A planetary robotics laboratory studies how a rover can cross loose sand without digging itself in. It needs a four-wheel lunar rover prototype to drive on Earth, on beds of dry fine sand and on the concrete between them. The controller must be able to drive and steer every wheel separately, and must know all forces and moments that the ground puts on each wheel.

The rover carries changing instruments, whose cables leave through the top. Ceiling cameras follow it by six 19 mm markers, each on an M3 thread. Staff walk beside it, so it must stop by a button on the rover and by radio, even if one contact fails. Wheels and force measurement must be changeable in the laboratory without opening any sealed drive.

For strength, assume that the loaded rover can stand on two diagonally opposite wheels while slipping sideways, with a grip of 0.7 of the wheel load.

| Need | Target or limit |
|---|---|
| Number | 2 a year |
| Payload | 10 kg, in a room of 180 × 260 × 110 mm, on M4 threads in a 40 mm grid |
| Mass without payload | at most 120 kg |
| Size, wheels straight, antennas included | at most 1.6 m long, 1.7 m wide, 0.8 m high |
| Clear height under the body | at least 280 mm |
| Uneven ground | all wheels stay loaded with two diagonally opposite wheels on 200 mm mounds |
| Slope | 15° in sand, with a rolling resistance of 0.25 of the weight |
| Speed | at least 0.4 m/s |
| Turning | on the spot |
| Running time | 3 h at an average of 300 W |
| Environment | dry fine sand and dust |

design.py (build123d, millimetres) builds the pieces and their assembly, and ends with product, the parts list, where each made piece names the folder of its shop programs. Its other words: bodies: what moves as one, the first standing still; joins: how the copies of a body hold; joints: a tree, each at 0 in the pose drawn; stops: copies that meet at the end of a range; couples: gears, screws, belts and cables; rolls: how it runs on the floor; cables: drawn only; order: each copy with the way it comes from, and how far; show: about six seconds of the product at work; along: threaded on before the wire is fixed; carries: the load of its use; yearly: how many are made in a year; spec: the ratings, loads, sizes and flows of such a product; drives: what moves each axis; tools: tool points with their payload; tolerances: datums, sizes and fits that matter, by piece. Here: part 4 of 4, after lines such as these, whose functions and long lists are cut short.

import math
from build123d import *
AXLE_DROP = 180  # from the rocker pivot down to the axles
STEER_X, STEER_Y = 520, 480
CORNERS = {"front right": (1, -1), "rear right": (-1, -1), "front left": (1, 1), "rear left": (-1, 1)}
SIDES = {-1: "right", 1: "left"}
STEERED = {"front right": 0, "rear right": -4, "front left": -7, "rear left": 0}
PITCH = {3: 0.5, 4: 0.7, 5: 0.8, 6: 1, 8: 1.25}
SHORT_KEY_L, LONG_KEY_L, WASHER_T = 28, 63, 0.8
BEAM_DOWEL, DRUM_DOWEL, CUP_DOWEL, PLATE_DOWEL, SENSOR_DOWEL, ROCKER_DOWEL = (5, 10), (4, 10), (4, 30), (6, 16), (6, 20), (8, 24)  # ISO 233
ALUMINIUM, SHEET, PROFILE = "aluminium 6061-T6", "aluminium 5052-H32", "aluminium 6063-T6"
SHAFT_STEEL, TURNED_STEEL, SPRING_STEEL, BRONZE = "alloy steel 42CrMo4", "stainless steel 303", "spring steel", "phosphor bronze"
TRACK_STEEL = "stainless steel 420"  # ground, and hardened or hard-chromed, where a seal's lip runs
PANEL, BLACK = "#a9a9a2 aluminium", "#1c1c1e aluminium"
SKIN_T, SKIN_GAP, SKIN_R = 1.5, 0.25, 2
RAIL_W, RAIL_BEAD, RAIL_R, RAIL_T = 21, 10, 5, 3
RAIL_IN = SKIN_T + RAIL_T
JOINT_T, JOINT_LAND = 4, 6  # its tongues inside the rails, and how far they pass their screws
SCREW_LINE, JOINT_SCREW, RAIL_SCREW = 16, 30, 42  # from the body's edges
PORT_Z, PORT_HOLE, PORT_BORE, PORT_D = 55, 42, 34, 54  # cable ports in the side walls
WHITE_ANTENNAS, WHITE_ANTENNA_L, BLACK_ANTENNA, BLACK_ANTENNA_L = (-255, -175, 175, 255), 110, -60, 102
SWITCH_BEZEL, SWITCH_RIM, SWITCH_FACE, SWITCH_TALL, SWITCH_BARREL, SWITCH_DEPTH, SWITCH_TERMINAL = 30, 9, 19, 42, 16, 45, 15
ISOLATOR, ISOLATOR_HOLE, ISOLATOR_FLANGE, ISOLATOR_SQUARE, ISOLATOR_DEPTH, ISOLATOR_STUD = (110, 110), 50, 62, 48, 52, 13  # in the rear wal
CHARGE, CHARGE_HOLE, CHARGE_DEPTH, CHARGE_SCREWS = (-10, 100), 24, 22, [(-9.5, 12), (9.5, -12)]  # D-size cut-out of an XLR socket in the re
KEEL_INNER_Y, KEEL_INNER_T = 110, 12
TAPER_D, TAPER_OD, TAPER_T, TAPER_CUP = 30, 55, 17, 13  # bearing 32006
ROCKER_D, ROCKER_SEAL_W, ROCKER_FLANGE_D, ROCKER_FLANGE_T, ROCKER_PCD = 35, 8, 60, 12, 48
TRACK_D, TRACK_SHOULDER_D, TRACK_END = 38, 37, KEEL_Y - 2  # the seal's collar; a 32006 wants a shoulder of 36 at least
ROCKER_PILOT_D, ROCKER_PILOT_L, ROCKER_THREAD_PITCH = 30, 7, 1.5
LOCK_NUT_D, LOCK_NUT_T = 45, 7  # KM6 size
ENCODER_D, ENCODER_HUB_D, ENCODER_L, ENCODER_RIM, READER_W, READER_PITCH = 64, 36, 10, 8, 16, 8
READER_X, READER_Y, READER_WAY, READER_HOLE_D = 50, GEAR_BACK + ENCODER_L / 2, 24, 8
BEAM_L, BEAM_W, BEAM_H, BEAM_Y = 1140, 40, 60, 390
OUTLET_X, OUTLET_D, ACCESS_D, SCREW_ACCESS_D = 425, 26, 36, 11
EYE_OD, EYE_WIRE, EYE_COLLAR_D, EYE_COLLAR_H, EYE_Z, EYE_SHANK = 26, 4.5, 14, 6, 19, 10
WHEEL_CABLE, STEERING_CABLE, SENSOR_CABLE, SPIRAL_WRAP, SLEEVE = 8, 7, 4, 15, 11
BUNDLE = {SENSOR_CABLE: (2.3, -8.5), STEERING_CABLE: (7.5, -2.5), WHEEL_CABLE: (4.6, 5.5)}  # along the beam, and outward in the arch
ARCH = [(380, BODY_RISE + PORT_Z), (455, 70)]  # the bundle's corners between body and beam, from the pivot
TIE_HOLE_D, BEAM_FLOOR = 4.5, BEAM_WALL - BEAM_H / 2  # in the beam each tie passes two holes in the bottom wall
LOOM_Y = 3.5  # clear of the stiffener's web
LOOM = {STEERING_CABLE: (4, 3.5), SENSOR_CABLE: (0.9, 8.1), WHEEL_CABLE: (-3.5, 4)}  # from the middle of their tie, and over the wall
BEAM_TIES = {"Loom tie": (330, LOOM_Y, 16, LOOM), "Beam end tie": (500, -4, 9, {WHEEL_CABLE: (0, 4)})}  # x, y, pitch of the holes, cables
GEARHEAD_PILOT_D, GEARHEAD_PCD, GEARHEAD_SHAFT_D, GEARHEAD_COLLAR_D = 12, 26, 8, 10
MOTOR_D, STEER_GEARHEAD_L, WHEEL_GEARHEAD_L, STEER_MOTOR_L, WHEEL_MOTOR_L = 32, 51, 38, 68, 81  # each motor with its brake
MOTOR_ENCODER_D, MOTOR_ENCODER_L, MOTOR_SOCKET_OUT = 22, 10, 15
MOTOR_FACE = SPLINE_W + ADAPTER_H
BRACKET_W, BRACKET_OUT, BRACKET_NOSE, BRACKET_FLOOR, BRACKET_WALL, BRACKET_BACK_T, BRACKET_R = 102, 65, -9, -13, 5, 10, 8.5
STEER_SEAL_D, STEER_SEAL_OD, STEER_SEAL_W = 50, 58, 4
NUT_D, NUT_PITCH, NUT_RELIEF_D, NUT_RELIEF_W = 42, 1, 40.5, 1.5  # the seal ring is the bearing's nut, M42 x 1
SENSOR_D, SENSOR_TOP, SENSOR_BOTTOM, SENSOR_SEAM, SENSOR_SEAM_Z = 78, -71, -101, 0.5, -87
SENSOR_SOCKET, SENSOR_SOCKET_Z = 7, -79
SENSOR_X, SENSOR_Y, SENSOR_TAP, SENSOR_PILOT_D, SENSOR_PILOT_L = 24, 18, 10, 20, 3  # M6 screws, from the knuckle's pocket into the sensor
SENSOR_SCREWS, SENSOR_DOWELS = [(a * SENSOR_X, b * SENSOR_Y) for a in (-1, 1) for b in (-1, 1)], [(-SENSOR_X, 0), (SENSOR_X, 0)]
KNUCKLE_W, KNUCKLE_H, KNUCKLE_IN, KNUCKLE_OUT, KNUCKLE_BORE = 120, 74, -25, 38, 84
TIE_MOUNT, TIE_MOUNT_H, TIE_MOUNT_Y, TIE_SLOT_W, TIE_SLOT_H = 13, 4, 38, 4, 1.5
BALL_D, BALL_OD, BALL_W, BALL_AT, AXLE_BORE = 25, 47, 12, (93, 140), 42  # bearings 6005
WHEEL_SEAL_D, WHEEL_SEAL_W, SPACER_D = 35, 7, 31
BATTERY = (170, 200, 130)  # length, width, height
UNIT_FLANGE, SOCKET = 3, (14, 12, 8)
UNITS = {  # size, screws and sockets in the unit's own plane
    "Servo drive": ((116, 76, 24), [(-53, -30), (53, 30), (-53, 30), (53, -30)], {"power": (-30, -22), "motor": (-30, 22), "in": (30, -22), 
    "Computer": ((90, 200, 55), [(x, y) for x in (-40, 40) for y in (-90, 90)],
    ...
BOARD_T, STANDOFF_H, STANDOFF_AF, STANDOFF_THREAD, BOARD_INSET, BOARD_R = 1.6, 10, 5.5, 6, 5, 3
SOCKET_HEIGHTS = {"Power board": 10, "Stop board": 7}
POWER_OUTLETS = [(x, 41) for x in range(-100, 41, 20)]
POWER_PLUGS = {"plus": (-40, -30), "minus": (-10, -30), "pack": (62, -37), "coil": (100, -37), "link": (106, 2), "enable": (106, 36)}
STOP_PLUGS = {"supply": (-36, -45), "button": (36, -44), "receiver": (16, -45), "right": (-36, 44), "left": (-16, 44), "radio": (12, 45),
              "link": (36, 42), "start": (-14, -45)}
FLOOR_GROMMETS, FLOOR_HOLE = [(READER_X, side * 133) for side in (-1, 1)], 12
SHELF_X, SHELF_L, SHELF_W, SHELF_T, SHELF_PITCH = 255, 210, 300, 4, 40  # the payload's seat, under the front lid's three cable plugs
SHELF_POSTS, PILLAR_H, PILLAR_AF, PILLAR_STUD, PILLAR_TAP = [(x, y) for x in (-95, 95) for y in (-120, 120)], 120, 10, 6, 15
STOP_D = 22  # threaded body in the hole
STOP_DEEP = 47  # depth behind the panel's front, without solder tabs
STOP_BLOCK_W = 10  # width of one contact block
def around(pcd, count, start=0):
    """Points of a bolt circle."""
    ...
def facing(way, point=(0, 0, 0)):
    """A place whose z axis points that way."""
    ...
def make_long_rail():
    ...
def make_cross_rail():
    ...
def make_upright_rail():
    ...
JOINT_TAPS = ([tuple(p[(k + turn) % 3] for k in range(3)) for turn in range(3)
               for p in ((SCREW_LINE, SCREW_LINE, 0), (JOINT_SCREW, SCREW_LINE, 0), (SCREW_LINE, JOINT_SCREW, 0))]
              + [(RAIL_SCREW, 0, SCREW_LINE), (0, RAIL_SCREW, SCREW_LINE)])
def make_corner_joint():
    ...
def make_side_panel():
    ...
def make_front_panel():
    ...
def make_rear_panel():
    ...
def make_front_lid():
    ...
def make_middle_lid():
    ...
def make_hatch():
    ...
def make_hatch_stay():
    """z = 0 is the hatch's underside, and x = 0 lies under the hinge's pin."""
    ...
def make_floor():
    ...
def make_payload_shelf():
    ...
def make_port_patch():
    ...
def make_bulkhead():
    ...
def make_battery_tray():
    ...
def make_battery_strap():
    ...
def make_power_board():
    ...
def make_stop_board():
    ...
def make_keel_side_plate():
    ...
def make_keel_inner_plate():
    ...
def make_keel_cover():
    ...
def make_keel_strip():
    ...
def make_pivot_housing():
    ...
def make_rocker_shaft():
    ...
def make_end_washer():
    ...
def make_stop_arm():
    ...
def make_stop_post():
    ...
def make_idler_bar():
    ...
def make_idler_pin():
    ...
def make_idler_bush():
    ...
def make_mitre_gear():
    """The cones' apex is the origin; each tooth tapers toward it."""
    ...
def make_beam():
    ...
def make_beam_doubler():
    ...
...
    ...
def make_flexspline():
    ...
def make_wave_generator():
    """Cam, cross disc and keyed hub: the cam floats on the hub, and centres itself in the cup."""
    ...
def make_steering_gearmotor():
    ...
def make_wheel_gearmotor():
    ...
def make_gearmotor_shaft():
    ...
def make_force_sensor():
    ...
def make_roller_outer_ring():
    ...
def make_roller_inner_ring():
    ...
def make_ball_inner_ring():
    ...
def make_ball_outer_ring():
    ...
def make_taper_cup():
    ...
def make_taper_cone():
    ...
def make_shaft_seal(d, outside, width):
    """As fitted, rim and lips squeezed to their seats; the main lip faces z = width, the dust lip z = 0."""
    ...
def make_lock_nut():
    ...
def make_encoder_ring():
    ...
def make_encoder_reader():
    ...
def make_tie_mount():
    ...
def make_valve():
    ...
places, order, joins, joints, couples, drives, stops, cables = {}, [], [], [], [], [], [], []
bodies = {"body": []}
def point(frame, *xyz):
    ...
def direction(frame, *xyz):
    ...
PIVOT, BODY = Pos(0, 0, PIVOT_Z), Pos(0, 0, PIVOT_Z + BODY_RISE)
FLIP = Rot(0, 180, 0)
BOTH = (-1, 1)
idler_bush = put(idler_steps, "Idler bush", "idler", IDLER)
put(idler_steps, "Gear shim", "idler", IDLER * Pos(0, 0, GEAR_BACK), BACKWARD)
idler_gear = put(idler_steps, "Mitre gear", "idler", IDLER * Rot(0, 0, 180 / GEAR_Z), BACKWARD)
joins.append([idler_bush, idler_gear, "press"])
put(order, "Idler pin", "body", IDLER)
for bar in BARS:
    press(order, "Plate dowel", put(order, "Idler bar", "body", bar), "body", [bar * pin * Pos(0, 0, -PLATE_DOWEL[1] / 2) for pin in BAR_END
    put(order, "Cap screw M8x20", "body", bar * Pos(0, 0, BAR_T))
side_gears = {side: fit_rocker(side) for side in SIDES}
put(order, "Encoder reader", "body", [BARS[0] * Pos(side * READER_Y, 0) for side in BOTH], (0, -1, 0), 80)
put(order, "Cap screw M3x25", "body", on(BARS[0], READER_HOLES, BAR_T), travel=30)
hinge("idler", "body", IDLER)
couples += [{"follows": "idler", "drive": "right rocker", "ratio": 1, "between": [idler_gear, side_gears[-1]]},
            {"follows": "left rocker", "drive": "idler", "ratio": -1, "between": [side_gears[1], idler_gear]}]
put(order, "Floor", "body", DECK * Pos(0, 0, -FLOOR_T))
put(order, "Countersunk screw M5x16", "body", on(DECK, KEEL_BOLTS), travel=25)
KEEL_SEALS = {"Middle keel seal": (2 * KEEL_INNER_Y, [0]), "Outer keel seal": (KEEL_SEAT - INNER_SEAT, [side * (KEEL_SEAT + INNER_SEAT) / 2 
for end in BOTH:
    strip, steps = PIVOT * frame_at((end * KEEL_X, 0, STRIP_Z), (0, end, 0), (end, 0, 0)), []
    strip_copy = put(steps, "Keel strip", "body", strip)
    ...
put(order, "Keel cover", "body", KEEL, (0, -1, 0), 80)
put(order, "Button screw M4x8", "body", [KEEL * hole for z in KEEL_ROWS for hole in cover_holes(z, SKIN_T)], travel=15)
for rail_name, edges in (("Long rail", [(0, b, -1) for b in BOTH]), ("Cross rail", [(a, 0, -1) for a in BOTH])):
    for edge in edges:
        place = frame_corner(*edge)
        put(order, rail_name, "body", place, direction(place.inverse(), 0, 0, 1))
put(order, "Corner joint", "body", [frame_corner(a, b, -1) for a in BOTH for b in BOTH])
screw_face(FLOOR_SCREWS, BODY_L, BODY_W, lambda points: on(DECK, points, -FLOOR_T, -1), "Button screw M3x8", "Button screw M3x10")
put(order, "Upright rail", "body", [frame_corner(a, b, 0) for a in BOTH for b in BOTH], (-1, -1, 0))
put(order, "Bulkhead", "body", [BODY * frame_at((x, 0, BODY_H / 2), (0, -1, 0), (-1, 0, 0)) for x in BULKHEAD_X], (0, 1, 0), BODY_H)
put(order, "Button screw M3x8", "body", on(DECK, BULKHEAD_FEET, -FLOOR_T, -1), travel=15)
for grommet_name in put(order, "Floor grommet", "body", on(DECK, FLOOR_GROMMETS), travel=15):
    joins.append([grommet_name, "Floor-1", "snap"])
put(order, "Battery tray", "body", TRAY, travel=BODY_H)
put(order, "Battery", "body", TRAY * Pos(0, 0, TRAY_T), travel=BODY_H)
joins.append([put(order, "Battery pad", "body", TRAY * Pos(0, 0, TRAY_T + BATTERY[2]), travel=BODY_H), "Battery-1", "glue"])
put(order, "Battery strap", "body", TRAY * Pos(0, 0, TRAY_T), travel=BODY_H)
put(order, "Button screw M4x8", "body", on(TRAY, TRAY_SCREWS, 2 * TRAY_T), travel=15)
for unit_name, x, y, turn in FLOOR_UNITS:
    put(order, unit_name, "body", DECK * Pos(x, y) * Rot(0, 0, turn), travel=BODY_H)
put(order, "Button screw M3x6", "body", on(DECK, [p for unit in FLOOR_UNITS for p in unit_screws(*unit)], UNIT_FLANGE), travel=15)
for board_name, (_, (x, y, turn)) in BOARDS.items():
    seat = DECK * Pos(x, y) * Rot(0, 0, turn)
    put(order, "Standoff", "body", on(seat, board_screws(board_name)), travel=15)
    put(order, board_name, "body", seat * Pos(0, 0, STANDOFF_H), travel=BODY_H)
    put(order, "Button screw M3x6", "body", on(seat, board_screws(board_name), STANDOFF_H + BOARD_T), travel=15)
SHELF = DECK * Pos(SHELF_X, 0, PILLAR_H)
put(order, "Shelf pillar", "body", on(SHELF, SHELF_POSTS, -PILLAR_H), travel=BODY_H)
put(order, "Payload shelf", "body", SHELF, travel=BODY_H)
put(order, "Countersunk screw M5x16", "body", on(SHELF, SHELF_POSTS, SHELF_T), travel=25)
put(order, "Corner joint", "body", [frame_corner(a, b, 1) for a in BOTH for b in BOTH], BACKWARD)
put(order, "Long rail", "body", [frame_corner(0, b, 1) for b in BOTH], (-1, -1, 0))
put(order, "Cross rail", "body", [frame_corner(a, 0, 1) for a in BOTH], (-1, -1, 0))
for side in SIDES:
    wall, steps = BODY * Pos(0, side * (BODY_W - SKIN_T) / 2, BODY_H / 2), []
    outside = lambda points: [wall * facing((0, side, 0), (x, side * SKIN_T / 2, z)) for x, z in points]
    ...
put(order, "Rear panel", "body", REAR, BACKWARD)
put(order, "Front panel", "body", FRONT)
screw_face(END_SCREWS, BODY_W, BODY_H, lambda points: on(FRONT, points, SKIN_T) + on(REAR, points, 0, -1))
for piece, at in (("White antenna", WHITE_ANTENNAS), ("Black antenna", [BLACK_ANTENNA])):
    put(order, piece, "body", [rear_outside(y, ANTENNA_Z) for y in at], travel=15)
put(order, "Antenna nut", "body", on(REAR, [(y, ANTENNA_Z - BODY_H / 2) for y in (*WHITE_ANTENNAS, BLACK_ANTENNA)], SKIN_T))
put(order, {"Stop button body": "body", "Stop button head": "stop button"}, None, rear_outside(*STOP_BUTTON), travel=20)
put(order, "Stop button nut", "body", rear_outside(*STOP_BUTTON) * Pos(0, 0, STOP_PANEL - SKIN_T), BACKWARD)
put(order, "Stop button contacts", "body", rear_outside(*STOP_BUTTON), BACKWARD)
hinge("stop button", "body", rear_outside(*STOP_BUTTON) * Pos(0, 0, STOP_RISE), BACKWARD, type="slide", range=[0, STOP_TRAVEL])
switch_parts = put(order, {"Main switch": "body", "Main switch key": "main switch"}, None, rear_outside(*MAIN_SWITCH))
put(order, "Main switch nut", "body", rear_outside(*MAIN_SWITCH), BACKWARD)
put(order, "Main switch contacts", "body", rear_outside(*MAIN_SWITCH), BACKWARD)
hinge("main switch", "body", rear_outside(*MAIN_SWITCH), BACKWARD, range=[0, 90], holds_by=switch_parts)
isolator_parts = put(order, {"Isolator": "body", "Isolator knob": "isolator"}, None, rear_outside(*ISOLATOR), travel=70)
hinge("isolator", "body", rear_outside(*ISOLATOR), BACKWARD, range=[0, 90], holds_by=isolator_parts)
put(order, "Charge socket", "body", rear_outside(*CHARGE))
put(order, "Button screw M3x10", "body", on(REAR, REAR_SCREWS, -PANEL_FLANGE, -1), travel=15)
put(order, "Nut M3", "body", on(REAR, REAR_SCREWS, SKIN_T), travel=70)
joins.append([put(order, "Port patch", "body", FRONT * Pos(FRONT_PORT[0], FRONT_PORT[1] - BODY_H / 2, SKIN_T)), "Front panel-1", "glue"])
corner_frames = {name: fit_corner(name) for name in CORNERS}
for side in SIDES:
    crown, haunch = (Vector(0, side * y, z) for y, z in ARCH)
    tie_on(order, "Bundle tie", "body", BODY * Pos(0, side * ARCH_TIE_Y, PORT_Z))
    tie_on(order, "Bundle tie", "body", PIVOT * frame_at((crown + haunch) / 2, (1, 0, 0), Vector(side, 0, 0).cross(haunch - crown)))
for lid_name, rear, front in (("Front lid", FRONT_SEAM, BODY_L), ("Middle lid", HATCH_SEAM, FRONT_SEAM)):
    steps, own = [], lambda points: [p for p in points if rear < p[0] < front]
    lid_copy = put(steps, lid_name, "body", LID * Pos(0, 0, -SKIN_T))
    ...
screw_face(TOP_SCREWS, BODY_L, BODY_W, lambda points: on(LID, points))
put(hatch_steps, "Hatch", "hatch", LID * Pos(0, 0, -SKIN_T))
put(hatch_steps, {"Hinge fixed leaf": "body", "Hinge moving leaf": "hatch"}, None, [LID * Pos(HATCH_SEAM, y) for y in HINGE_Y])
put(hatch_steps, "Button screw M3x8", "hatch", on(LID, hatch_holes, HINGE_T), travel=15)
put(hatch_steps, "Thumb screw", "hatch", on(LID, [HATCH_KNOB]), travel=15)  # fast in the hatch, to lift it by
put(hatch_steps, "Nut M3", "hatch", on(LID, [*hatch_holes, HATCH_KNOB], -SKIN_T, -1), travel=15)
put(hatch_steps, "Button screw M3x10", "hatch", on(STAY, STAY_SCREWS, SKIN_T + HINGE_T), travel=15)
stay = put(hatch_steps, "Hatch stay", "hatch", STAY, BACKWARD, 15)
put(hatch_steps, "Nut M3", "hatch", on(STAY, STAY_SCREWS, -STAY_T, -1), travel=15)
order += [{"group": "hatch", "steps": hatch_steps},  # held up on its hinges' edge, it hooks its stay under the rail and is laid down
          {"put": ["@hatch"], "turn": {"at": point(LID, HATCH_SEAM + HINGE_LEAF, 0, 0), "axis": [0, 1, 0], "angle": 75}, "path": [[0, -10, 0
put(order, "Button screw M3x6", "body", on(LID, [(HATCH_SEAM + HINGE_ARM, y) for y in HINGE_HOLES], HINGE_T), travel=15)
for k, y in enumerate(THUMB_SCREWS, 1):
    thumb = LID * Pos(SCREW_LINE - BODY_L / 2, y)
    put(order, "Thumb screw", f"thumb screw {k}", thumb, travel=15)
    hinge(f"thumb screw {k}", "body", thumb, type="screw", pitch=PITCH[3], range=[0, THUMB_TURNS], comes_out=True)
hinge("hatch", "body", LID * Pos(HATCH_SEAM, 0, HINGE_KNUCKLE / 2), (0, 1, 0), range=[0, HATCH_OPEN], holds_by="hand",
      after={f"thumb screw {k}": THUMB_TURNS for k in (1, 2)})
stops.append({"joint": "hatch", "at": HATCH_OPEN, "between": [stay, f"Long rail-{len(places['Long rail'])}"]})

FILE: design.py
# ---- Harness
def cable(d, corners, finish="black rubber", part=slice(None)):
    """A cable along (body, point) corners, each rounded as widely as its neighbours allow."""
    points = [Vector(*p) for _, p in corners]
    runs = [b - a for a, b in zip(points, points[1:])]
    through = [(corners[0][0], points[0], runs[0])]
    for k in range(1, len(runs)):
        reach = min(70, runs[k - 1].length * (0.9 if k == 1 else 0.49), runs[k].length * (0.9 if k == len(runs) - 1 else 0.49))
        for run, way in ((runs[k - 1], -reach), (runs[k], reach)):
            p = points[k] + run.normalized() * way
            if (p - through[-1][1]).length > 4:
                through.append((corners[k][0], p, run))
    through = (through[:-1] if (points[-1] - through[-1][1]).length <= 4 else through) + [(corners[-1][0], points[-1], runs[-1])]
    cables.append({"d": d, "finish": finish, "through": [[body, [round(v, 1) for v in p], [round(v, 3) for v in run.normalized()]] for body, p, run in through[part]]})


def socket(unit, number, name):
    (_, _, height), _, sockets = UNITS[unit]
    return places[unit][number] * Pos(*sockets[name], height + SOCKET[2])


def plug(board_name, at):
    return places[board_name][0] * Pos(*at, BOARD_T + SOCKET_HEIGHTS[board_name])


def rise(terminal, d, height):
    """From a terminal straight out: up to that height in the body, or far enough to turn."""
    start = point(terminal, 0, 0, 0)
    reach = point(BODY, 0, 0, height)[2] - start[2] if direction(terminal, 0, 0, 1)[2] > 0.9 else 5 * d + 10
    return [("body", start), ("body", point(terminal, 0, 0, reach))]


def lead(d, start, end, height, *via, finish="black rubber"):
    """via: corners in the body, at that height unless they have their own."""
    cable(d, rise(start, d, height) + [("body", point(BODY, *(*p, height)[:3])) for p in via] + rise(end, d, height)[::-1], finish)


# The two cables that cross a steering joint are tied in the beam and on the knuckle; the loop between the ties takes the whole lock
TIED_Z = TIE_MOUNT_Y - AXLE_DROP
WHEEL_TIED_X, SENSOR_TIED_X, STEERING_TIED_X = (width / 2 + TIE_MOUNT_H + d / 2 for width, d in ((KNUCKLE_W, SPIRAL_WRAP), (KNUCKLE_W, SENSOR_CABLE), (BRACKET_W, SLEEVE)))
SENSOR_LOOP_Z, TIE_RUN = -195, 30  # the bottom of the sensor's loop; from a tie to the cable's next corner
for name, (end, side) in CORNERS.items():
    bracket, kingpin, steering_motor, wheel_motor = corner_frames[name]
    rocker, steering, out = f"{SIDES[side]} rocker", f"{name} steering", end * side
    fixed = lambda x, y, z: ("body", point(BODY, end * x, side * y, z))
    beam = lambda x, y, z: (rocker, point(PIVOT, end * x, side * (BEAM_Y + y), z))
    knuckle = lambda x, y, z: (steering, point(kingpin, out * x, y, z))
    tail = lambda face, length, y: point(face, 0, y, length + MOTOR_ENCODER_L / 2)
    number = (0 if end > 0 else 4) + (0 if side < 0 else 3)

    def bundle(d):
        x, n = BUNDLE[d]
        (crown, _), (haunch, high) = ARCH
        return [fixed(x, 235, PORT_Z + n), fixed(x, crown + n / 2, PORT_Z + n), beam(x, haunch - BEAM_Y + n, high + n / 2), beam(x, haunch - BEAM_Y + n, -n),
                beam(x, 0, -n), beam(x + 52, LOOM_Y + LOOM[d][0], -n), *tied("Loom tie", d)]

    def tied(piece, d):
        x, y, _, held = BEAM_TIES[piece]
        return [beam(x + way * TIE_RUN, y + held[d][0], BEAM_FLOOR + held[d][1]) for way in BOTH]

    wheel_tail = WHEEL_GEARHEAD_L + WHEEL_MOTOR_L
    wheel_way = [*tied("Beam end tie", WHEEL_CABLE), beam(600, 0, -8), beam(672, 55, -118), knuckle(135, 55, -150),
                 *[knuckle(WHEEL_TIED_X, y, TIED_Z) for y in (38, -45)],
                 (steering, tail(wheel_motor, wheel_tail, 50)), (steering, tail(wheel_motor, wheel_tail, MOTOR_SOCKET_OUT))]
    cable(WHEEL_CABLE, rise(socket("Servo drive", number, "motor"), WHEEL_CABLE, 80) + [fixed(5, 155, 80)] + bundle(WHEEL_CABLE) + wheel_way)
    cables.append({**cables[-1], "d": SPIRAL_WRAP, "finish": "black plastic", "through": [p for p in cables[-1]["through"][:-3] if abs(p[1][0]) > STEER_X + 10]})
    steering_tail = STEER_GEARHEAD_L + STEER_MOTOR_L
    to_port = [fixed(115, 130, 105), fixed(25, 125, 55)] if end > 0 else [fixed(35, 185, 100)]
    cable(STEERING_CABLE, rise(socket("Servo drive", number - side, "motor"), STEERING_CABLE, 105) + to_port + bundle(STEERING_CABLE)
          + [beam(OUTLET_X, 0, -2), beam(OUTLET_X, 52, 0), beam(OUTLET_X, 52, -75), beam(STEER_X - STEERING_TIED_X, STEER_Y - BEAM_Y, -75),
             (rocker, tail(steering_motor, steering_tail, STEERING_TIED_X)), (rocker, tail(steering_motor, steering_tail, MOTOR_SOCKET_OUT))])
    cables.append({**cables[-1], "d": SLEEVE, "through": [p for p in cables[-1]["through"][:-2] if abs(p[1][0]) > 400 and abs(p[1][1]) > BEAM_Y + 10]})
    cable(SENSOR_CABLE, rise(socket("Force interface", side > 0, "front" if end > 0 else "rear"), SENSOR_CABLE, 0) + [fixed(25, 175, 45)] + bundle(SENSOR_CABLE)
          + [beam(OUTLET_X - 7, 0, 8), beam(OUTLET_X - 7, 36, 4), beam(OUTLET_X - 15, 40, -40), knuckle(-120, -30, SENSOR_LOOP_Z), knuckle(-SENSOR_TIED_X, 0, SENSOR_LOOP_Z),
             knuckle(-SENSOR_TIED_X, 0, SENSOR_SOCKET_Z), knuckle(-SENSOR_D / 2 - SENSOR_SOCKET, 0, SENSOR_SOCKET_Z)])

battery = lambda name: places["Battery"][0] * Pos(*BATTERY_SOCKETS[name], BATTERY[2] + SOCKET[2])
behind = lambda piece, number, x, depth, y=0: places[piece][number] * Pos(x, y, -depth) * FLIP
RED, BLUE, GREY = "red plastic", "blue plastic", "grey plastic"
MAIN_LEAD = 9  # 16 mm2, with crimped lugs
power_plug, stop_plug = (lambda name: plug("Power board", POWER_PLUGS[name])), (lambda name: plug("Stop board", STOP_PLUGS[name]))
lug = lambda x, way: places["Isolator"][0] * Pos(x, 0, -ISOLATOR_DEPTH) * facing(way) * Pos(0, 0, 4)
lead(MAIN_LEAD, battery("plus"), lug(-ISOLATOR_STUD, (0, 1, 0)), 190, finish=RED)
cable(MAIN_LEAD, [("body", point(lug(ISOLATOR_STUD, (1, 0, 0)), 0, 0, 0))] + rise(socket("Contactor", 0, "in"), MAIN_LEAD, ISOLATOR[1])[::-1], RED)
lead(MAIN_LEAD, socket("Contactor", 0, "out"), power_plug("plus"), 100, finish=RED)
lead(MAIN_LEAD, battery("minus"), power_plug("minus"), 190)
lead(3, socket("Contactor", 0, "in") * Pos(-5, -4), power_plug("pack"), 80, finish=RED)
lead(5, behind("Charge socket", 0, 0, CHARGE_DEPTH), battery("charge"), 170, (-160, -35))
for k, (outlet, number) in enumerate(zip(POWER_OUTLETS, (7, 6, 2, 3, 0, 1, 5, 4))):
    lane = 116 if k < 4 else -116  # beside the battery
    lead(6, plug("Power board", outlet), socket("Servo drive", number, "power"), 60 + 9 * min(k, 7 - k),
         *[(-150, lane)] * (number != 7), *[(110 if number < 4 else 10, lane)] * (number not in (4, 7)), finish=RED)
supply_x, supply_y = STOP_PLUGS["supply"]
lead(3, battery("control plus"), behind("Main switch contacts", 0, 0, SWITCH_DEPTH, SWITCH_TERMINAL), 180, (-200, -70), finish=RED)
lead(3, behind("Main switch contacts", 0, 0, SWITCH_DEPTH, -SWITCH_TERMINAL), plug("Stop board", (supply_x - 2.5, supply_y)), 95, finish=RED)
lead(3, battery("control minus"), plug("Stop board", (supply_x + 2.5, supply_y)), 170)
for side in BOTH:  # each contact block has a two-core lead of its own
    lead(4, behind("Stop button contacts", 0, side * STOP_BLOCK_W / 2, STOP_DEEP), stop_plug("button") * Pos(2 * side, 0), 150 + 5 * side, finish=GREY)
lead(5, socket("Stop receiver", 0, "loop"), stop_plug("receiver"), 95, finish=GREY)
lead(5, socket("Stop receiver", 0, "start"), stop_plug("start"), 80, finish=GREY)
lead(6, stop_plug("link"), power_plug("link"), 55, finish=GREY)
lead(4, power_plug("coil") * Pos(4, 0), socket("Contactor", 0, "coil"), 100, finish=GREY)
lead(4, power_plug("coil") * Pos(-4, 0), socket("Contactor", 0, "auxiliary"), 90, finish=GREY)
lead(4, power_plug("enable"), socket("Servo drive", 4, "in"), 50, finish=GREY)
lead(4, stop_plug("right"), socket("Converter", 0, "in"), 185, (150, -205), finish=RED)
lead(4, stop_plug("left"), socket("Converter", 1, "in"), 210, (-200, 180), (150, 195), finish=RED)
lead(4, socket("Converter", 0, "out"), socket("Computer", 0, "power"), 105, (265, -175), finish=RED)
lead(4, socket("Converter", 1, "out"), socket("Radio", 1, "power"), 195, (170, 210), finish=RED)
lead(4, stop_plug("radio"), socket("Radio", 0, "power"), 60, finish=RED)
lead(4, socket("Computer", 0, "bus"), socket("Servo drive", 0, "in"), 95, finish=BLUE)
for k in range(3):
    lead(4, socket("Servo drive", k, "out"), socket("Servo drive", k + 1, "in"), 60, finish=BLUE)
lead(4, socket("Servo drive", 3, "out"), socket("Servo drive", 7, "out"), 130, finish=BLUE)
for k, height in ((7, 95), (6, 160), (5, 95)):
    lead(4, socket("Servo drive", k, "in"), socket("Servo drive", k - 1, "out"), height, finish=BLUE)
lead(4, socket("Computer", 0, "net"), socket("Radio", 1, "net"), 110, (230, 170), (100, 165, 150), (-280, 165, 150), finish=BLUE)
lead(4, socket("Radio", 0, "link"), socket("Radio", 1, "link"), 70, (-300, -120), (-300, 120), finish=BLUE)
lead(4, socket("Computer", 0, "gyro"), socket("Inertial sensor", 0, "data"), 90, finish=GREY)
for number, side in enumerate(SIDES):
    lead(4, socket("Force interface", number, "data"), socket("Computer", 0, SIDES[side]), 95, (-170, side * 225, 175), (150, side * 225, 175), (240, side * 185), finish=BLUE)
    x, y = FLOOR_GROMMETS[number]
    keel_way = [(side * READER_Y, READER_W / 2), (side * READER_Y, READER_WAY), (side * (KEEL_INNER_Y + 3), READER_WAY), (y, READER_WAY)]
    cable(3, [("body", point(PIVOT, x, *p)) for p in keel_way] + [("body", point(BODY, x, y, 48)), ("body", point(BODY, -60, y, 100))]
          + rise(socket("Force interface", number, "angle"), 3, 0)[::-1], GREY)
for piece, number, unit, at, name in (("White antenna", 0, "Radio", 0, "a"), ("White antenna", 1, "Radio", 0, "b"), ("White antenna", 2, "Radio", 1, "a"),
                                      ("White antenna", 3, "Radio", 1, "b"), ("Black antenna", 0, "Stop receiver", 0, "a")):
    lead(3, behind(piece, number, 0, 8), socket(unit, at, name), 150)

if __name__ == "__main__":
    copies = lambda piece, shape: [place * shape for place in places[piece]]
    assembly = Compound(children=[
        *copies("Floor", make_floor()),  # Floor
        *copies("Long rail", make_long_rail()),  # Long rail
        *copies("Cross rail", make_cross_rail()),  # Cross rail
        *copies("Upright rail", make_upright_rail()),  # Upright rail
        *copies("Bulkhead", make_bulkhead()),  # Bulkhead
        *copies("Side panel", make_side_panel()),  # Side panel
        *copies("Front panel", make_front_panel()),  # Front panel
        *copies("Rear panel", make_rear_panel()),  # Rear panel
        *copies("Front lid", make_front_lid()),  # Front lid
        *copies("Middle lid", make_middle_lid()),  # Middle lid
        *copies("Hatch", make_hatch()),  # Hatch
        *copies("Hatch stay", make_hatch_stay()),  # Hatch stay
        *copies("Payload shelf", make_payload_shelf()),  # Payload shelf
        *copies("Port patch", make_port_patch()),  # Port patch
        *copies("Battery tray", make_battery_tray()),  # Battery tray
        *copies("Battery strap", make_battery_strap()),  # Battery strap
        *copies("Power board", make_power_board()),  # Power board
        *copies("Stop board", make_stop_board()),  # Stop board
        *copies("Keel side plate", make_keel_side_plate()),  # Keel side plate
        *copies("Keel inner plate", make_keel_inner_plate()),  # Keel inner plate
        *copies("Keel cover", make_keel_cover()),  # Keel cover
        *copies("Keel strip", make_keel_strip()),  # Keel strip
        *copies("Pivot housing", make_pivot_housing()),  # Pivot housing
        *copies("Rocker shaft", make_rocker_shaft()),  # Rocker shaft
        *copies("Stop arm", make_stop_arm()),  # Stop arm
        *copies("End washer", make_end_washer()),  # End washer
        *copies("Idler bar", make_idler_bar()),  # Idler bar
        *copies("Idler pin", make_idler_pin()),  # Idler pin
        *copies("Idler bush", make_idler_bush()),  # Idler bush
        *copies("Stop post", make_stop_post()),  # Stop post
        *copies("Beam", make_beam()),  # Beam
        *copies("Beam stiffener", make_beam_stiffener()),  # Beam stiffener
        *copies("Beam doubler", make_beam_doubler()),  # Beam doubler
        *copies("Backing plate", make_backing_plate()),  # Backing plate
        *copies("Steering bracket", make_steering_bracket()),  # Steering bracket
        *copies("Steering drum", make_steering_drum()),  # Steering drum

        *copies("Drum cap", make_drum_cap()),  # Drum cap
        *copies("Steering shaft", make_steering_shaft()),  # Steering shaft
        *copies("Seal ring", make_seal_ring()),  # Seal ring
        *copies("Sensor flange", make_sensor_flange()),  # Sensor flange
        *copies("Sensor plate", make_sensor_plate()),  # Sensor plate
        *copies("Cup washer", make_cup_washer()),  # Cup washer
        *copies("Motor adapter", make_motor_adapter()),  # Motor adapter
        *copies("Knuckle", make_knuckle()),  # Knuckle
        *copies("Axle housing", make_axle_housing()),  # Axle housing
        *copies("Wheel shaft", make_wheel_shaft()),  # Wheel shaft
        *copies("Bearing spacer", make_bearing_spacer()),  # Bearing spacer
        *copies("Wheel seal ring", make_wheel_seal_ring()),  # Wheel seal ring
        *copies("Hub", make_hub()),  # Hub
        *copies("Hub pilot", make_hub_pilot()),  # Hub pilot
        *copies("Wheel adapter", make_wheel_adapter()),  # Wheel adapter
        *copies("Rim half", make_rim_half()),  # Rim half
        *copies("Inner rim half", make_inner_rim_half()),  # Inner rim half
        *copies("Corner joint", make_corner_joint()),  # Corner joint
        *copies("Tyre", make_tyre()),  # Tyre
        *copies("Tie mount", make_tie_mount()),  # Tie mount
        *copies("Valve", make_valve()),  # Valve
        *copies("Circular spline", make_circular_spline()),  # Circular spline
        *copies("Flexspline", make_flexspline()),  # Flexspline
        *copies("Wave generator", make_wave_generator()),  # Wave generator
        *copies("Steering gearmotor", make_steering_gearmotor()),  # Steering gearmotor
        *copies("Steering gearmotor shaft", make_gearmotor_shaft()),  # Steering gearmotor shaft
        *copies("Wheel gearmotor", make_wheel_gearmotor()),  # Wheel gearmotor
        *copies("Wheel gearmotor shaft", make_gearmotor_shaft()),  # Wheel gearmotor shaft
        *copies("Force sensor", make_force_sensor()),  # Force sensor
        *copies("Roller bearing outer ring", make_roller_outer_ring()),  # Roller bearing outer ring
        *copies("Roller bearing inner ring", make_roller_inner_ring()),  # Roller bearing inner ring
        *copies("Ball bearing outer ring", make_ball_outer_ring()),  # Ball bearing outer ring
        *copies("Ball bearing inner ring", make_ball_inner_ring()),  # Ball bearing inner ring
        *copies("Taper bearing cup", make_taper_cup()),  # Taper bearing cup
        *copies("Taper bearing cone", make_taper_cone()),  # Taper bearing cone
        *copies("Rocker seal", make_shaft_seal(TRACK_D, TAPER_OD, ROCKER_SEAL_W)),  # Rocker seal
        *copies("Wheel seal", make_shaft_seal(WHEEL_SEAL_D, BALL_OD, WHEEL_SEAL_W)),  # Wheel seal
        *copies("Steering seal", make_shaft_seal(STEER_SEAL_D, STEER_SEAL_OD, STEER_SEAL_W)),  # Steering seal
        *copies("Middle keel seal", make_keel_seal(KEEL_SEALS["Middle keel seal"][0])),  # Middle keel seal
        *copies("Outer keel seal", make_keel_seal(KEEL_SEALS["Outer keel seal"][0])),  # Outer keel seal
        *copies("Mitre gear", make_mitre_gear()),  # Mitre gear
        *copies("Gear shim", make_gear_shim()),  # Gear shim
        *copies("Lock nut", make_lock_nut()),  # Lock nut
        *copies("Encoder ring", make_encoder_ring()),  # Encoder ring
        *copies("Encoder reader", make_encoder_reader()),  # Encoder reader
        *copies("Rocker key", make_key(LONG_KEY_L)),  # Rocker key
        *copies("Arm key", make_key(SHORT_KEY_L)),  # Arm key
        *copies("Wheel key", make_key(SHORT_KEY_L)),  # Wheel key
        *copies("Eye bolt", make_eye_bolt()),  # Eye bolt
        *copies("Battery", make_battery()),  # Battery
        *copies("Battery pad", make_battery_pad()),  # Battery pad
        *copies("Servo drive", make_unit("Servo drive")),  # Servo drive
        *copies("Computer", make_unit("Computer")),  # Computer
        *copies("Inertial sensor", make_unit("Inertial sensor")),  # Inertial sensor
        *copies("Radio", make_unit("Radio")),  # Radio
        *copies("Stop receiver", make_unit("Stop receiver")),  # Stop receiver
        *copies("Contactor", make_unit("Contactor")),  # Contactor
        *copies("Force interface", make_unit("Force interface")),  # Force interface
        *copies("Converter", make_unit("Converter")),  # Converter
        *copies("Stop button body", make_stop_body()),  # Stop button body
        *copies("Stop button head", make_stop_head()),  # Stop button head
        *copies("Stop button nut", make_stop_nut()),  # Stop button nut
        *copies("Stop button contacts", make_stop_contacts()),  # Stop button contacts
        *copies("Main switch", make_main_switch()),  # Main switch
        *copies("Main switch key", make_main_switch_key()),  # Main switch key
        *copies("Main switch nut", make_main_switch_nut()),  # Main switch nut
        *copies("Main switch contacts", make_main_switch_contacts()),  # Main switch contacts
        *copies("Isolator", make_isolator()),  # Isolator
        *copies("Isolator knob", make_isolator_knob()),  # Isolator knob
        *copies("Charge socket", make_charge_socket()),  # Charge socket
        *copies("White antenna", make_antenna(WHITE_ANTENNA_L)),  # White antenna
        *copies("Black antenna", make_antenna(BLACK_ANTENNA_L)),  # Black antenna
        *copies("Antenna nut", make_antenna_nut()),  # Antenna nut
        *copies("Marker", make_marker()),  # Marker
        *copies("Lid plug", make_lid_plug()),  # Lid plug
        *copies("Port grommet", make_port_grommet()),  # Port grommet
        *copies("Floor grommet", make_floor_grommet()),  # Floor grommet
        *copies("Cable tie", make_cable_tie()),  # Cable tie
        *copies("Bundle tie", make_bundle_tie()),  # Bundle tie
        *copies("Loom tie", make_beam_tie("Loom tie")),  # Loom tie
        *copies("Beam end tie", make_beam_tie("Beam end tie")),  # Beam end tie
        *copies("Wheel cable tie", make_mount_tie(SPIRAL_WRAP)),  # Wheel cable tie
        *copies("Steering cable tie", make_mount_tie(SLEEVE)),  # Steering cable tie
        *copies("Sensor cable tie", make_mount_tie(SENSOR_CABLE)),  # Sensor cable tie
        *copies("Hinge fixed leaf", make_fixed_leaf()),  # Hinge fixed leaf
        *copies("Hinge moving leaf", make_moving_leaf()),  # Hinge moving leaf
        *copies("Thumb screw", make_thumb_screw()),  # Thumb screw
        *copies("Standoff", make_standoff()),  # Standoff
        *copies("Shelf pillar", make_shelf_pillar()),  # Shelf pillar
        *copies("Washer", make_washer()),  # Washer
        *copies("Post washer", make_post_washer()),  # Post washer
        *copies("Dowel", make_dowel(*BEAM_DOWEL)),  # Dowel
        *copies("Drum dowel", make_dowel(*DRUM_DOWEL)),  # Drum dowel
        *copies("Cup dowel", make_dowel(*CUP_DOWEL)),  # Cup dowel
        *copies("Plate dowel", make_dowel(*PLATE_DOWEL)),  # Plate dowel
        *copies("Sensor dowel", make_dowel(*SENSOR_DOWEL)),  # Sensor dowel
        *copies("Rocker dowel", make_dowel(*ROCKER_DOWEL)),  # Rocker dowel
        *copies("Wheel bolt", make_wheel_bolt()),  # Wheel bolt
        *copies("Nut M3", make_nut(3)),  # Nut M3
        *copies("Nut M6", make_nut(6)),  # Nut M6
        *copies("Countersunk screw M3x8", make_sunk_screw(3, 8)),  # Countersunk screw M3x8
        *copies("Countersunk screw M3x10", make_sunk_screw(3, 10)),  # Countersunk screw M3x10
        *copies("Countersunk screw M5x16", make_sunk_screw(5, 16)),  # Countersunk screw M5x16
        *copies("Button screw M3x5", make_button_screw(3, 5)),  # Button screw M3x5
        *copies("Button screw M3x6", make_button_screw(3, 6)),  # Button screw M3x6
        *copies("Button screw M3x8", make_button_screw(3, 8)),  # Button screw M3x8
        *copies("Button screw M3x10", make_button_screw(3, 10)),  # Button screw M3x10
        *copies("Button screw M4x8", make_button_screw(4, 8)),  # Button screw M4x8
        *copies("Cap screw M3x25", make_cap_screw(3, 25)),  # Cap screw M3x25
        *copies("Cap screw M4x16", make_cap_screw(4, 16)),  # Cap screw M4x16
        *copies("Cap screw M4x20", make_cap_screw(4, 20)),  # Cap screw M4x20
        *copies("Cap screw M4x30", make_cap_screw(4, 30)),  # Cap screw M4x30
        *copies("Cap screw M5x25", make_cap_screw(5, 25)),  # Cap screw M5x25
        *copies("Cap screw M6x14", make_cap_screw(6, 14)),  # Cap screw M6x14
        *copies("Cap screw M6x16", make_cap_screw(6, 16)),  # Cap screw M6x16
        *copies("Cap screw M6x25", make_cap_screw(6, 25)),  # Cap screw M6x25
        *copies("Cap screw M6x35", make_cap_screw(6, 35)),  # Cap screw M6x35
        *copies("Cap screw M8x20", make_cap_screw(8, 20)),  # Cap screw M8x20
        *copies("Cap screw M8x25", make_cap_screw(8, 25)),  # Cap screw M8x25
        *copies("Cap screw M8x40", make_cap_screw(8, 40)),  # Cap screw M8x40
    ])


def made(folder, material=ALUMINIUM, finish="anodised aluminium", **more):
    return {"folder": folder, "material": material, "finish": finish, **more}


def bought(name, finish, material, grams, threads=()):
    return {"bought": name, "finish": finish, "material": material, "grams": grams, **({"threads": list(threads)} if threads else {})}


def thread(d, start, end, male=False, pitch=None):
    return {"male": male, "d": d, "pitch": pitch or PITCH[d], "from": list(start), "to": list(end)}


def tapped(d, points, start, end):
    return [thread(d, (x, y, start), (x, y, end)) for x, y in points]


REDUCER = "strain wave reducer, cup component set 25, 80 to 1, 63 N m, wave generator with Oldham coupling and keyed bore 8, output for 8 x M6 and two dowels"
STEERING_MOTOR = "brushless servo gearmotor 24 V 100 W, 32 mm, planetary gearhead 19 to 1 for 10000 rpm, spring brake, multi-turn absolute encoder"
WHEEL_MOTOR = "brushless servo gearmotor 24 V 200 W, 0.16 N m, 32 mm, planetary gearhead 4 to 1 for 10000 rpm, spring brake, encoder"
ROLLER_BEARING, TAPER_BEARING = "crossed roller bearing 45 x 70 x 10, split outer ring, 11.3 kN", "taper roller bearing 32006, 30 x 55 x 17"
ANGLE_ENCODER, BUTT_HINGE = "magnetic encoder ring 64 with keyed bore 25, and reader 5 V, absolute", "stainless butt hinge 30 x 32"
EMERGENCY_STOP, KEY_SWITCH = "emergency stop button 22 mm, 40 mm head, twist release, 2 NC", "key switch 22 mm, 2 positions with detents, 1 NO, 10 A"
GEARHEAD_THREADS = tapped(3, around(GEARHEAD_PCD, 4, 45), 0, 7)
BATTERY_SWITCH = "battery isolator switch 48 V 200 A, panel mounting, 2 positions with detents, M8 studs"
ANTENNA_THREAD = [thread(6, (0, 0, 0), (0, 0, -8), True, 0.75)]
STAINLESS = "stainless steel"
SPOT_TURN = round(math.degrees(math.atan2(STEER_X, STEER_Y)))


def steer(angle):
    return {f"{name} steering": angle(end, side) - STEERED[name] for name, (end, side) in CORNERS.items()}


# Electrics. The battery has its own protection and a fused outlet for each rail; it is charged by the socket in the rear wall.
# Motor rail 25.9 V, 60 A (90 A peak), 100 A fuse: isolator, contactor and the power board's bolted terminals, by 16 mm2 leads;
#   then a blade fuse and a two-core lead for each servo drive. Every brake closes when its drive loses power.
#   Wheel drives 1, 4, 5, 8 (7 A, 15 A peak, 15 A fuse): motor, encoder and 24 V brake by the 8 mm cable.
#   Steering drives 2, 3, 6, 7 (3 A, 7.5 A peak, 10 A fuse): motor, absolute encoder and 24 V brake by the 7 mm cable.
# Control rail 25.9 V, 5 A: main switch, stop board, converters and stop receiver, whose contacts open when it loses power.
#   Sockets that carry different things don't take each other's plugs.
# Stop circuit 25.9 V, 2 A fuse, fed from behind the isolator: without motor power both its latches drop, and neither can be set.
#   Channel A (RUN) feeds the contactor's coil and channel B (SINK) returns it, each through a block of the stop button, a contact of the receiver
#   and a self-holding relay. Either alone stops the rover, and a short between them blows the fuse. A zener clamp lets the contactor drop fast.
#   The receiver's start contact empties a capacitor into the set relay and the precharge relay, for 1.2 s at most. It charges only while
#   both latches and the rail relay are out, so a channel that failed to open or a welded contactor bars the next start.
#   That pulse fills the motor rail through 3.9 ohm, 25 W, behind a 2 A fuse; at 16 V the rail relay closes the contactor, which holds itself by its
#   auxiliary contact. The drives are enabled only through that contact, and only once the precharge relay has let go.
# 12 V, 5 A: the right converter feeds the computer, the left one the left radio; the right radio takes 12 V from the stop board.
# 5 V from the computer: inertial sensor and both force interfaces; each of these reads two force sensors (4 mm cables) and one rocker encoder.
# One cable links all eight drives: CAN from the computer at one end, the enable line from the power board at the other.
product = {
    "name": "Four-wheel lunar rover prototype",
    "yearly": 2,
    "pieces": {
        "Floor": made("floor", SHEET),
        "Long rail": made("long_rail", PROFILE),
        "Cross rail": made("cross_rail", PROFILE),
        "Upright rail": made("upright_rail", PROFILE),
        "Bulkhead": made("bulkhead", SHEET),
        "Side panel": made("side_panel", SHEET, PANEL),
        "Front panel": made("front_panel", SHEET, PANEL),
        "Rear panel": made("rear_panel", SHEET, PANEL),
        "Front lid": made("front_lid", SHEET, PANEL),
        "Middle lid": made("middle_lid", SHEET, PANEL),
        "Hatch": made("hatch", SHEET, PANEL),
        "Hatch stay": made("hatch_stay", SHEET),
        "Payload shelf": made("payload_shelf", SHEET),
        "Port patch": made("port_patch", "ABS", "white plastic"),
        "Battery tray": made("battery_tray", SHEET),
        "Battery strap": made("battery_strap", SHEET),
        "Power board": made("power_board", "FR4", "green plastic"),
        "Stop board": made("stop_board", "FR4", "green plastic"),
        "Keel side plate": made("keel_side_plate"),
        "Keel inner plate": made("keel_inner_plate"),
        "Keel cover": made("keel_cover", SHEET, PANEL),
        "Keel strip": made("keel_strip", SHEET, PANEL),
        "Pivot housing": made("pivot_housing"),
        "Rocker shaft": made("rocker_shaft", SHAFT_STEEL, "nickel steel"),
        "Stop arm": made("stop_arm", SHAFT_STEEL, "blackened steel"),
        "Stop post": made("stop_post", SHAFT_STEEL, "blackened steel"),
        "End washer": made("end_washer", TURNED_STEEL, STAINLESS),
        "Idler bar": made("idler_bar"),
        "Idler pin": made("idler_pin", SHAFT_STEEL, "bright steel"),
        "Idler bush": made("idler_bush", BRONZE, "bronze"),
        "Beam": made("beam", PROFILE, "black paint"),
        "Beam stiffener": made("beam_stiffener", finish=BLACK),
        "Beam doubler": made("beam_doubler", SHEET, BLACK),
        "Backing plate": made("backing_plate", SHEET, BLACK),
        "Steering bracket": made("steering_bracket"),
        "Steering drum": made("steering_drum"),
        "Drum cap": made("drum_cap", SHAFT_STEEL, "nickel steel"),
        "Steering shaft": made("steering_shaft", SHAFT_STEEL, "bright steel", threads=[thread(NUT_D, (0, 0, SHAFT_END), (0, 0, NUT_RELIEF[0]), True, NUT_PITCH)]),
        "Seal ring": made("seal_ring", TRACK_STEEL, "chrome", threads=[thread(NUT_D, (0, 0, 0), (0, 0, SEAL_RING_L), pitch=NUT_PITCH)]),
        "Sensor flange": made("sensor_flange", SHAFT_STEEL, "nickel steel"),
        "Sensor plate": made("sensor_plate"),
        "Cup washer": made("cup_washer", SPRING_STEEL, "bright steel"),
        "Motor adapter": made("motor_adapter"),
        "Knuckle": made("knuckle"),
        "Axle housing": made("axle_housing"),
        "Wheel shaft": made("wheel_shaft", SHAFT_STEEL, "bright steel"),
        "Bearing spacer": made("bearing_spacer", TURNED_STEEL, STAINLESS),
        "Wheel seal ring": made("wheel_seal_ring", TRACK_STEEL, STAINLESS),
        "Hub": made("hub", TURNED_STEEL, STAINLESS),
        "Hub pilot": made("hub_pilot", TURNED_STEEL, STAINLESS),
        "Wheel adapter": made("wheel_adapter"),
        "Rim half": made("rim_half", "steel DC01", "#b4b8bd paint"),
        "Inner rim half": made("inner_rim_half", "steel DC01", "#b4b8bd paint"),
        "Corner joint": bought("die-cast corner joint for 21 mm case profile", "chrome", "aluminium A380", 28,
                               [thread(3, [v or SKIN_T + RAIL_T * (RAIL_SCREW in p or p[2] == JOINT_SCREW) for v in p], [v or RAIL_IN + JOINT_T for v in p]) for p in JOINT_TAPS]),
        "Tyre": bought("scooter tyre 130/70-8 with inner tube, block tread", "#2e2e30 rubber", "rubber", 2600),
        "Tie mount": bought("self-adhesive cable tie mount 13 x 13", "white plastic", "ABS", 0.5),
        "Valve": bought("angled tyre valve for a 10 mm rim hole", "black rubber", "rubber", 10),
        "Circular spline": bought(REDUCER, "grey steel", "cast iron", 210),
        "Flexspline": bought(REDUCER, "bright steel", "alloy steel", 84),
        "Wave generator": bought(REDUCER, "bright steel", "bearing steel", 126),
        "Steering gearmotor": bought(STEERING_MOTOR, STAINLESS, "steel", 530, GEARHEAD_THREADS),
        "Steering gearmotor shaft": bought(STEERING_MOTOR, "bright steel", "steel", 15, tapped(3, [(0, 0)], 0.2 - MOTOR_FACE, 9.2 - MOTOR_FACE)),
        "Wheel gearmotor": bought(WHEEL_MOTOR, STAINLESS, "steel", 550, GEARHEAD_THREADS),
        "Wheel gearmotor shaft": bought(WHEEL_MOTOR, "bright steel", "steel", 15, tapped(3, [(0, 0)], 0.2 - MOTOR_FACE, 9.2 - MOTOR_FACE)),
        "Force sensor": bought("six-axis force sensor 78 mm, 5 kN, 250 N m, safe to 500 N m, with dowel holes, 5 V", "#8c8279 steel", STAINLESS, 700,
                               tapped(6, SENSOR_SCREWS, SENSOR_BOTTOM, SENSOR_BOTTOM + SENSOR_TAP)),
        "Roller bearing outer ring": bought(ROLLER_BEARING, "ground steel", "bearing steel", 98),
        "Roller bearing inner ring": bought(ROLLER_BEARING, "ground steel", "bearing steel", 72),
        "Ball bearing outer ring": {"bought": "BEARING 6005"},
        "Ball bearing inner ring": {"bought": "BEARING 6005"},
        "Taper bearing cup": bought(TAPER_BEARING, "ground steel", "bearing steel", 60),
        "Taper bearing cone": bought(TAPER_BEARING, "ground steel", "bearing steel", 110),
        "Rocker seal": bought("rotary shaft seal 38 x 55 x 8 with dust lip, NBR", "black rubber", "rubber", 18),
        "Wheel seal": bought("rotary shaft seal 35 x 47 x 7 with dust lip, NBR", "black rubber", "rubber", 10),
        "Steering seal": bought("rotary shaft seal 50 x 58 x 4 with dust lip, NBR", "black rubber", "rubber", 5),
        "Middle keel seal": bought("self-adhesive rubber strip 24 x 2, EPDM, 220 long", "black rubber", "rubber", 12),
        "Outer keel seal": bought("self-adhesive rubber strip 24 x 2, EPDM, 146 long", "black rubber", "rubber", 8),
        "Mitre gear": bought("mitre gear, module 4, 20 teeth, hardened, backlash 0.15, keyed bore 25 H7, hub cut to a mounting distance of 60", "blackened steel", "steel", 680),
        "Gear shim": bought("shim ring DIN 988 25 x 35, 0.5 as picked from 0.2 to 0.8", "bright steel", "steel", 2),
        "Lock nut": bought("self-locking bearing nut M30x1.5", "zinc steel", "steel", 45, [thread(TAPER_D, (0, 0, 0), (0, 0, LOCK_NUT_T), pitch=ROCKER_THREAD_PITCH)]),
        "Encoder ring": bought(ANGLE_ENCODER, "grey steel", "steel", 120),
        "Encoder reader": bought(ANGLE_ENCODER, "black plastic", "PA6", 15, tapped(3, [(0, k * READER_PITCH / 2) for k in BOTH], 0, -9)),
        "Rocker key": bought("parallel key DIN 6885 A 8 x 7 x 63", "bright steel", "steel C45", 27),
        "Arm key": bought("parallel key DIN 6885 A 8 x 7 x 28", "bright steel", "steel C45", 12),
        "Wheel key": bought("parallel key DIN 6885 A 8 x 7 x 28", "bright steel", "steel C45", 12),
        "Eye bolt": bought("eye bolt M6, slim, stainless A2, 75 kg", STAINLESS, STAINLESS, 18, [thread(6, (0, 0, 0), (0, 0, -EYE_SHANK), True)]),
        "Battery": bought("lithium-ion battery pack 25.9 V 40 Ah, 60 A (120 A peak), with protection board, thermistor, fused charge inlet, 100 A fuse and a second outlet with a 5 A fuse",
                          "#27406b plastic", "ABS", 6800),
        "Battery pad": bought("self-adhesive foam strip 60 x 5, EPDM, 180 long", "black rubber", "foam", 8),
        "Servo drive": bought("brushless servo drive 10 to 50 V, 15 A, CANopen, with enable input and brake output", "#30343a paint", "aluminium", 260),
        "Computer": bought("fanless real-time control computer 12 V 25 W with CAN and Ethernet", "#55595f paint", "aluminium", 1100),
        "Inertial sensor": bought("inertial measurement unit 5 V", "orange paint", "aluminium", 60),
        "Radio": bought("wireless LAN bridge 12 V 6 W", "white plastic", "ABS", 220),
        "Stop receiver": bought("radio stop receiver 24 V with two safety contacts and a changeover start contact", "yellow plastic", "ABS", 120),
        "Contactor": bought("DC contactor 100 A, coil 24 V, with an auxiliary make contact", "black plastic", "PA6-GF30 V0", 330),
        "Force interface": bought("interface for two force sensors and an encoder, 5 V", "#55595f paint", "aluminium", 380, tapped(3, UNITS["Force interface"][1], 0, UNIT_FLANGE)),
        "Converter": bought("DC converter 24 V to 12 V, 60 W", "aluminium", "aluminium", 180, tapped(3, UNITS["Converter"][1], 0, UNIT_FLANGE)),
        "Stop button body": bought(EMERGENCY_STOP, "black plastic", "pa6", 14, [thread(STOP_D, (0, 0, -13), (0, 0, -0.5), True, 1.5)]),
        "Stop button head": bought(EMERGENCY_STOP, "red plastic", "pa6", 14),
        "Stop button nut": bought(EMERGENCY_STOP, "grey plastic", "pa6", 4, [thread(STOP_D, (0, 0, -8), (0, 0, -2), pitch=1.5)]),
        "Stop button contacts": bought(EMERGENCY_STOP, "grey plastic", "pa6", 28),
        "Main switch": bought(KEY_SWITCH, "black plastic", "PA6", 12, [thread(STOP_D, (0, 0, -SKIN_T), (0, 0, -SWITCH_BARREL), True, 1.5)]),
        "Main switch key": bought(KEY_SWITCH, "chrome", "zinc", 24),
        "Main switch nut": bought(KEY_SWITCH, "grey plastic", "PA6", 2.5, [thread(STOP_D, (0, 0, -SKIN_T), (0, 0, -SKIN_T - 5), pitch=1.5)]),
        "Main switch contacts": bought(KEY_SWITCH, "grey plastic", "PA6", 20),
        "Isolator": bought(BATTERY_SWITCH, "black plastic", "PA6-GF30 V0", 170),
        "Isolator knob": bought(BATTERY_SWITCH, "red plastic", "PA6", 20),
        "Charge socket": bought("charge socket, XLR 3 poles, 16 A, D size, with a rubber cover", "black plastic", "PA6", 25),
        "White antenna": bought("rod antenna 2.4 GHz with elbow and bulkhead jack", "white plastic", "ABS", 12, ANTENNA_THREAD),

        "Black antenna": bought("rod antenna 920 MHz with elbow and bulkhead jack", "black plastic", "ABS", 12, ANTENNA_THREAD),
        "Antenna nut": {"bought": "ISO4035 M6x0.75"},
        "Marker": bought("motion capture marker 19 mm on a tapped foot", "#9a9a9a plastic", "ABS", 4, tapped(3, [(0, 0)], 0, 8)),
        "Lid plug": bought("blind grommet for a 24 mm hole", "black rubber", "rubber", 3),
        "Port grommet": bought("sleeved rubber grommet for a 42 mm hole and a 23 mm loom", "black rubber", "rubber", 13),
        "Cable tie": bought("cable tie 4.8 x 200, as a cord grip", "black plastic", "PA6", 1),
        **{piece: bought("cable tie 3.6 x 140", "black plastic", "PA6", 0.5) for piece in ("Bundle tie", *BEAM_TIES, "Wheel cable tie", "Steering cable tie", "Sensor cable tie")},
        "Floor grommet": bought("rubber grommet 8 x 12 x 17", "black rubber", "rubber", 1),
        "Hinge fixed leaf": bought(BUTT_HINGE, STAINLESS, STAINLESS, 5),
        "Hinge moving leaf": bought(BUTT_HINGE, STAINLESS, STAINLESS, 4),
        "Thumb screw": bought("knurled thumb screw M3x6, head 12 across and 13 high", STAINLESS, STAINLESS, 6, [thread(3, (0, 0, 0), (0, 0, -6), True)]),
        "Standoff": bought("hexagon standoff M3 x 10 + 6, male and female", "brass", "brass", 2.2,
                           [thread(3, (0, 0, 0), (0, 0, -STANDOFF_THREAD), True), *tapped(3, [(0, 0)], STANDOFF_H, STANDOFF_H - STANDOFF_THREAD)]),
        "Shelf pillar": bought("hexagon standoff M5 x 120 + 6, male and female", "aluminium", "aluminium", 28,
                               [thread(5, (0, 0, 0), (0, 0, -PILLAR_STUD), True), *tapped(5, [(0, 0)], PILLAR_H, PILLAR_H - PILLAR_TAP)]),
        "Washer": bought("large washer ISO 7093, 3.7 x 11 x 0.8", "zinc steel", "steel", 0.5),
        "Post washer": bought("large washer ISO 7093, 8.4 x 24 x 2", "zinc steel", "steel", 6),
        "Dowel": {"bought": "ISO2338 5x10"},
        "Drum dowel": {"bought": "ISO2338 4x10"},
        "Cup dowel": {"bought": "ISO2338 4x30"},
        "Plate dowel": {"bought": "ISO2338 6x16"},
        "Sensor dowel": {"bought": "ISO2338 6x20"},
        "Rocker dowel": {"bought": "ISO2338 8x24"},
        "Wheel bolt": {"bought": "ISO4017 M8x16", "finish": "blackened steel"},
        "Nut M3": {"bought": "ISO10511 M3"},
        "Nut M6": {"bought": "ISO7040 M6"},
        "Countersunk screw M3x8": {"bought": "ISO10642 M3x8", "finish": STAINLESS},
        "Countersunk screw M3x10": {"bought": "ISO10642 M3x10", "finish": STAINLESS},
        "Countersunk screw M5x16": {"bought": "ISO10642 M5x16", "finish": STAINLESS},
        "Button screw M3x5": {"bought": "ISO7380 M3x5", "finish": STAINLESS},
        "Button screw M3x6": {"bought": "ISO7380 M3x6", "finish": STAINLESS},
        "Button screw M3x8": {"bought": "ISO7380 M3x8", "finish": STAINLESS},
        "Button screw M3x10": {"bought": "ISO7380 M3x10", "finish": STAINLESS},
        "Button screw M4x8": {"bought": "ISO7380 M4x8", "finish": STAINLESS},
        "Cap screw M3x25": {"bought": "ISO4762 M3x25"},
        "Cap screw M4x16": {"bought": "ISO4762 M4x16"},
        "Cap screw M4x20": {"bought": "ISO4762 M4x20", "finish": STAINLESS},
        "Cap screw M4x30": {"bought": "ISO4762 M4x30", "finish": STAINLESS},
        "Cap screw M5x25": {"bought": "ISO4762 M5x25"},
        "Cap screw M6x14": {"bought": "ISO4762 M6x14"},
        "Cap screw M6x16": {"bought": "ISO4762 M6x16"},
        "Cap screw M6x25": {"bought": "ISO4762 M6x25"},
        "Cap screw M6x35": {"bought": "ISO4762 M6x35"},
        "Cap screw M8x20": {"bought": "ISO4762 M8x20"},
        "Cap screw M8x25": {"bought": "ISO4762 M8x25"},
        "Cap screw M8x40": {"bought": "ISO4762 M8x40", "finish": STAINLESS},
    },
    "bodies": bodies, "joins": joins, "joints": joints, "stops": stops, "couples": couples, "drives": drives, "cables": cables, "order": order,
    "tolerances": {"together": [["Rocker shaft", "Beam stiffener"]]},
    "rolls": {"along": [1, 0, 0], "wheels": [[f"{name} wheel", f"Tyre-{k}"] for k, name in enumerate(CORNERS, 1)]},
    "tools": [{"on": "Payload shelf-1", "at": point(SHELF, 0, 0, SHELF_T), "payload_kg": 10}],
    "carries": [{"on": ["Payload shelf-1"], "newtons": 100}],
    "show": [{"move": steer(lambda end, side: 0), "seconds": 0.3},
             {"move": {"roll": 600}, "seconds": 1.4},
             {"move": steer(lambda end, side: 35 * end), "seconds": 0.8},
             {"move": steer(lambda end, side: -35 * end), "seconds": 1.1},
             {"move": steer(lambda end, side: -SPOT_TURN * end * side), "seconds": 1.1},
             {"move": steer(lambda end, side: 0), "seconds": 0.7},
             {"move": {"roll": 0}, "seconds": 1.3}],
    "spec": {"grams": 90000,
             "volts": 25.9, "watts": 1200, "run_hours": 3,  # the watts are those of the eight motors; the hours hold at a usual 300 W
             "loads": [{"joint": "front right wheel", "newton_metres": 60}, {"joint": "front right steering", "newton_metres": 120}, {"joint": "right rocker", "newton_metres": 260}]},
}
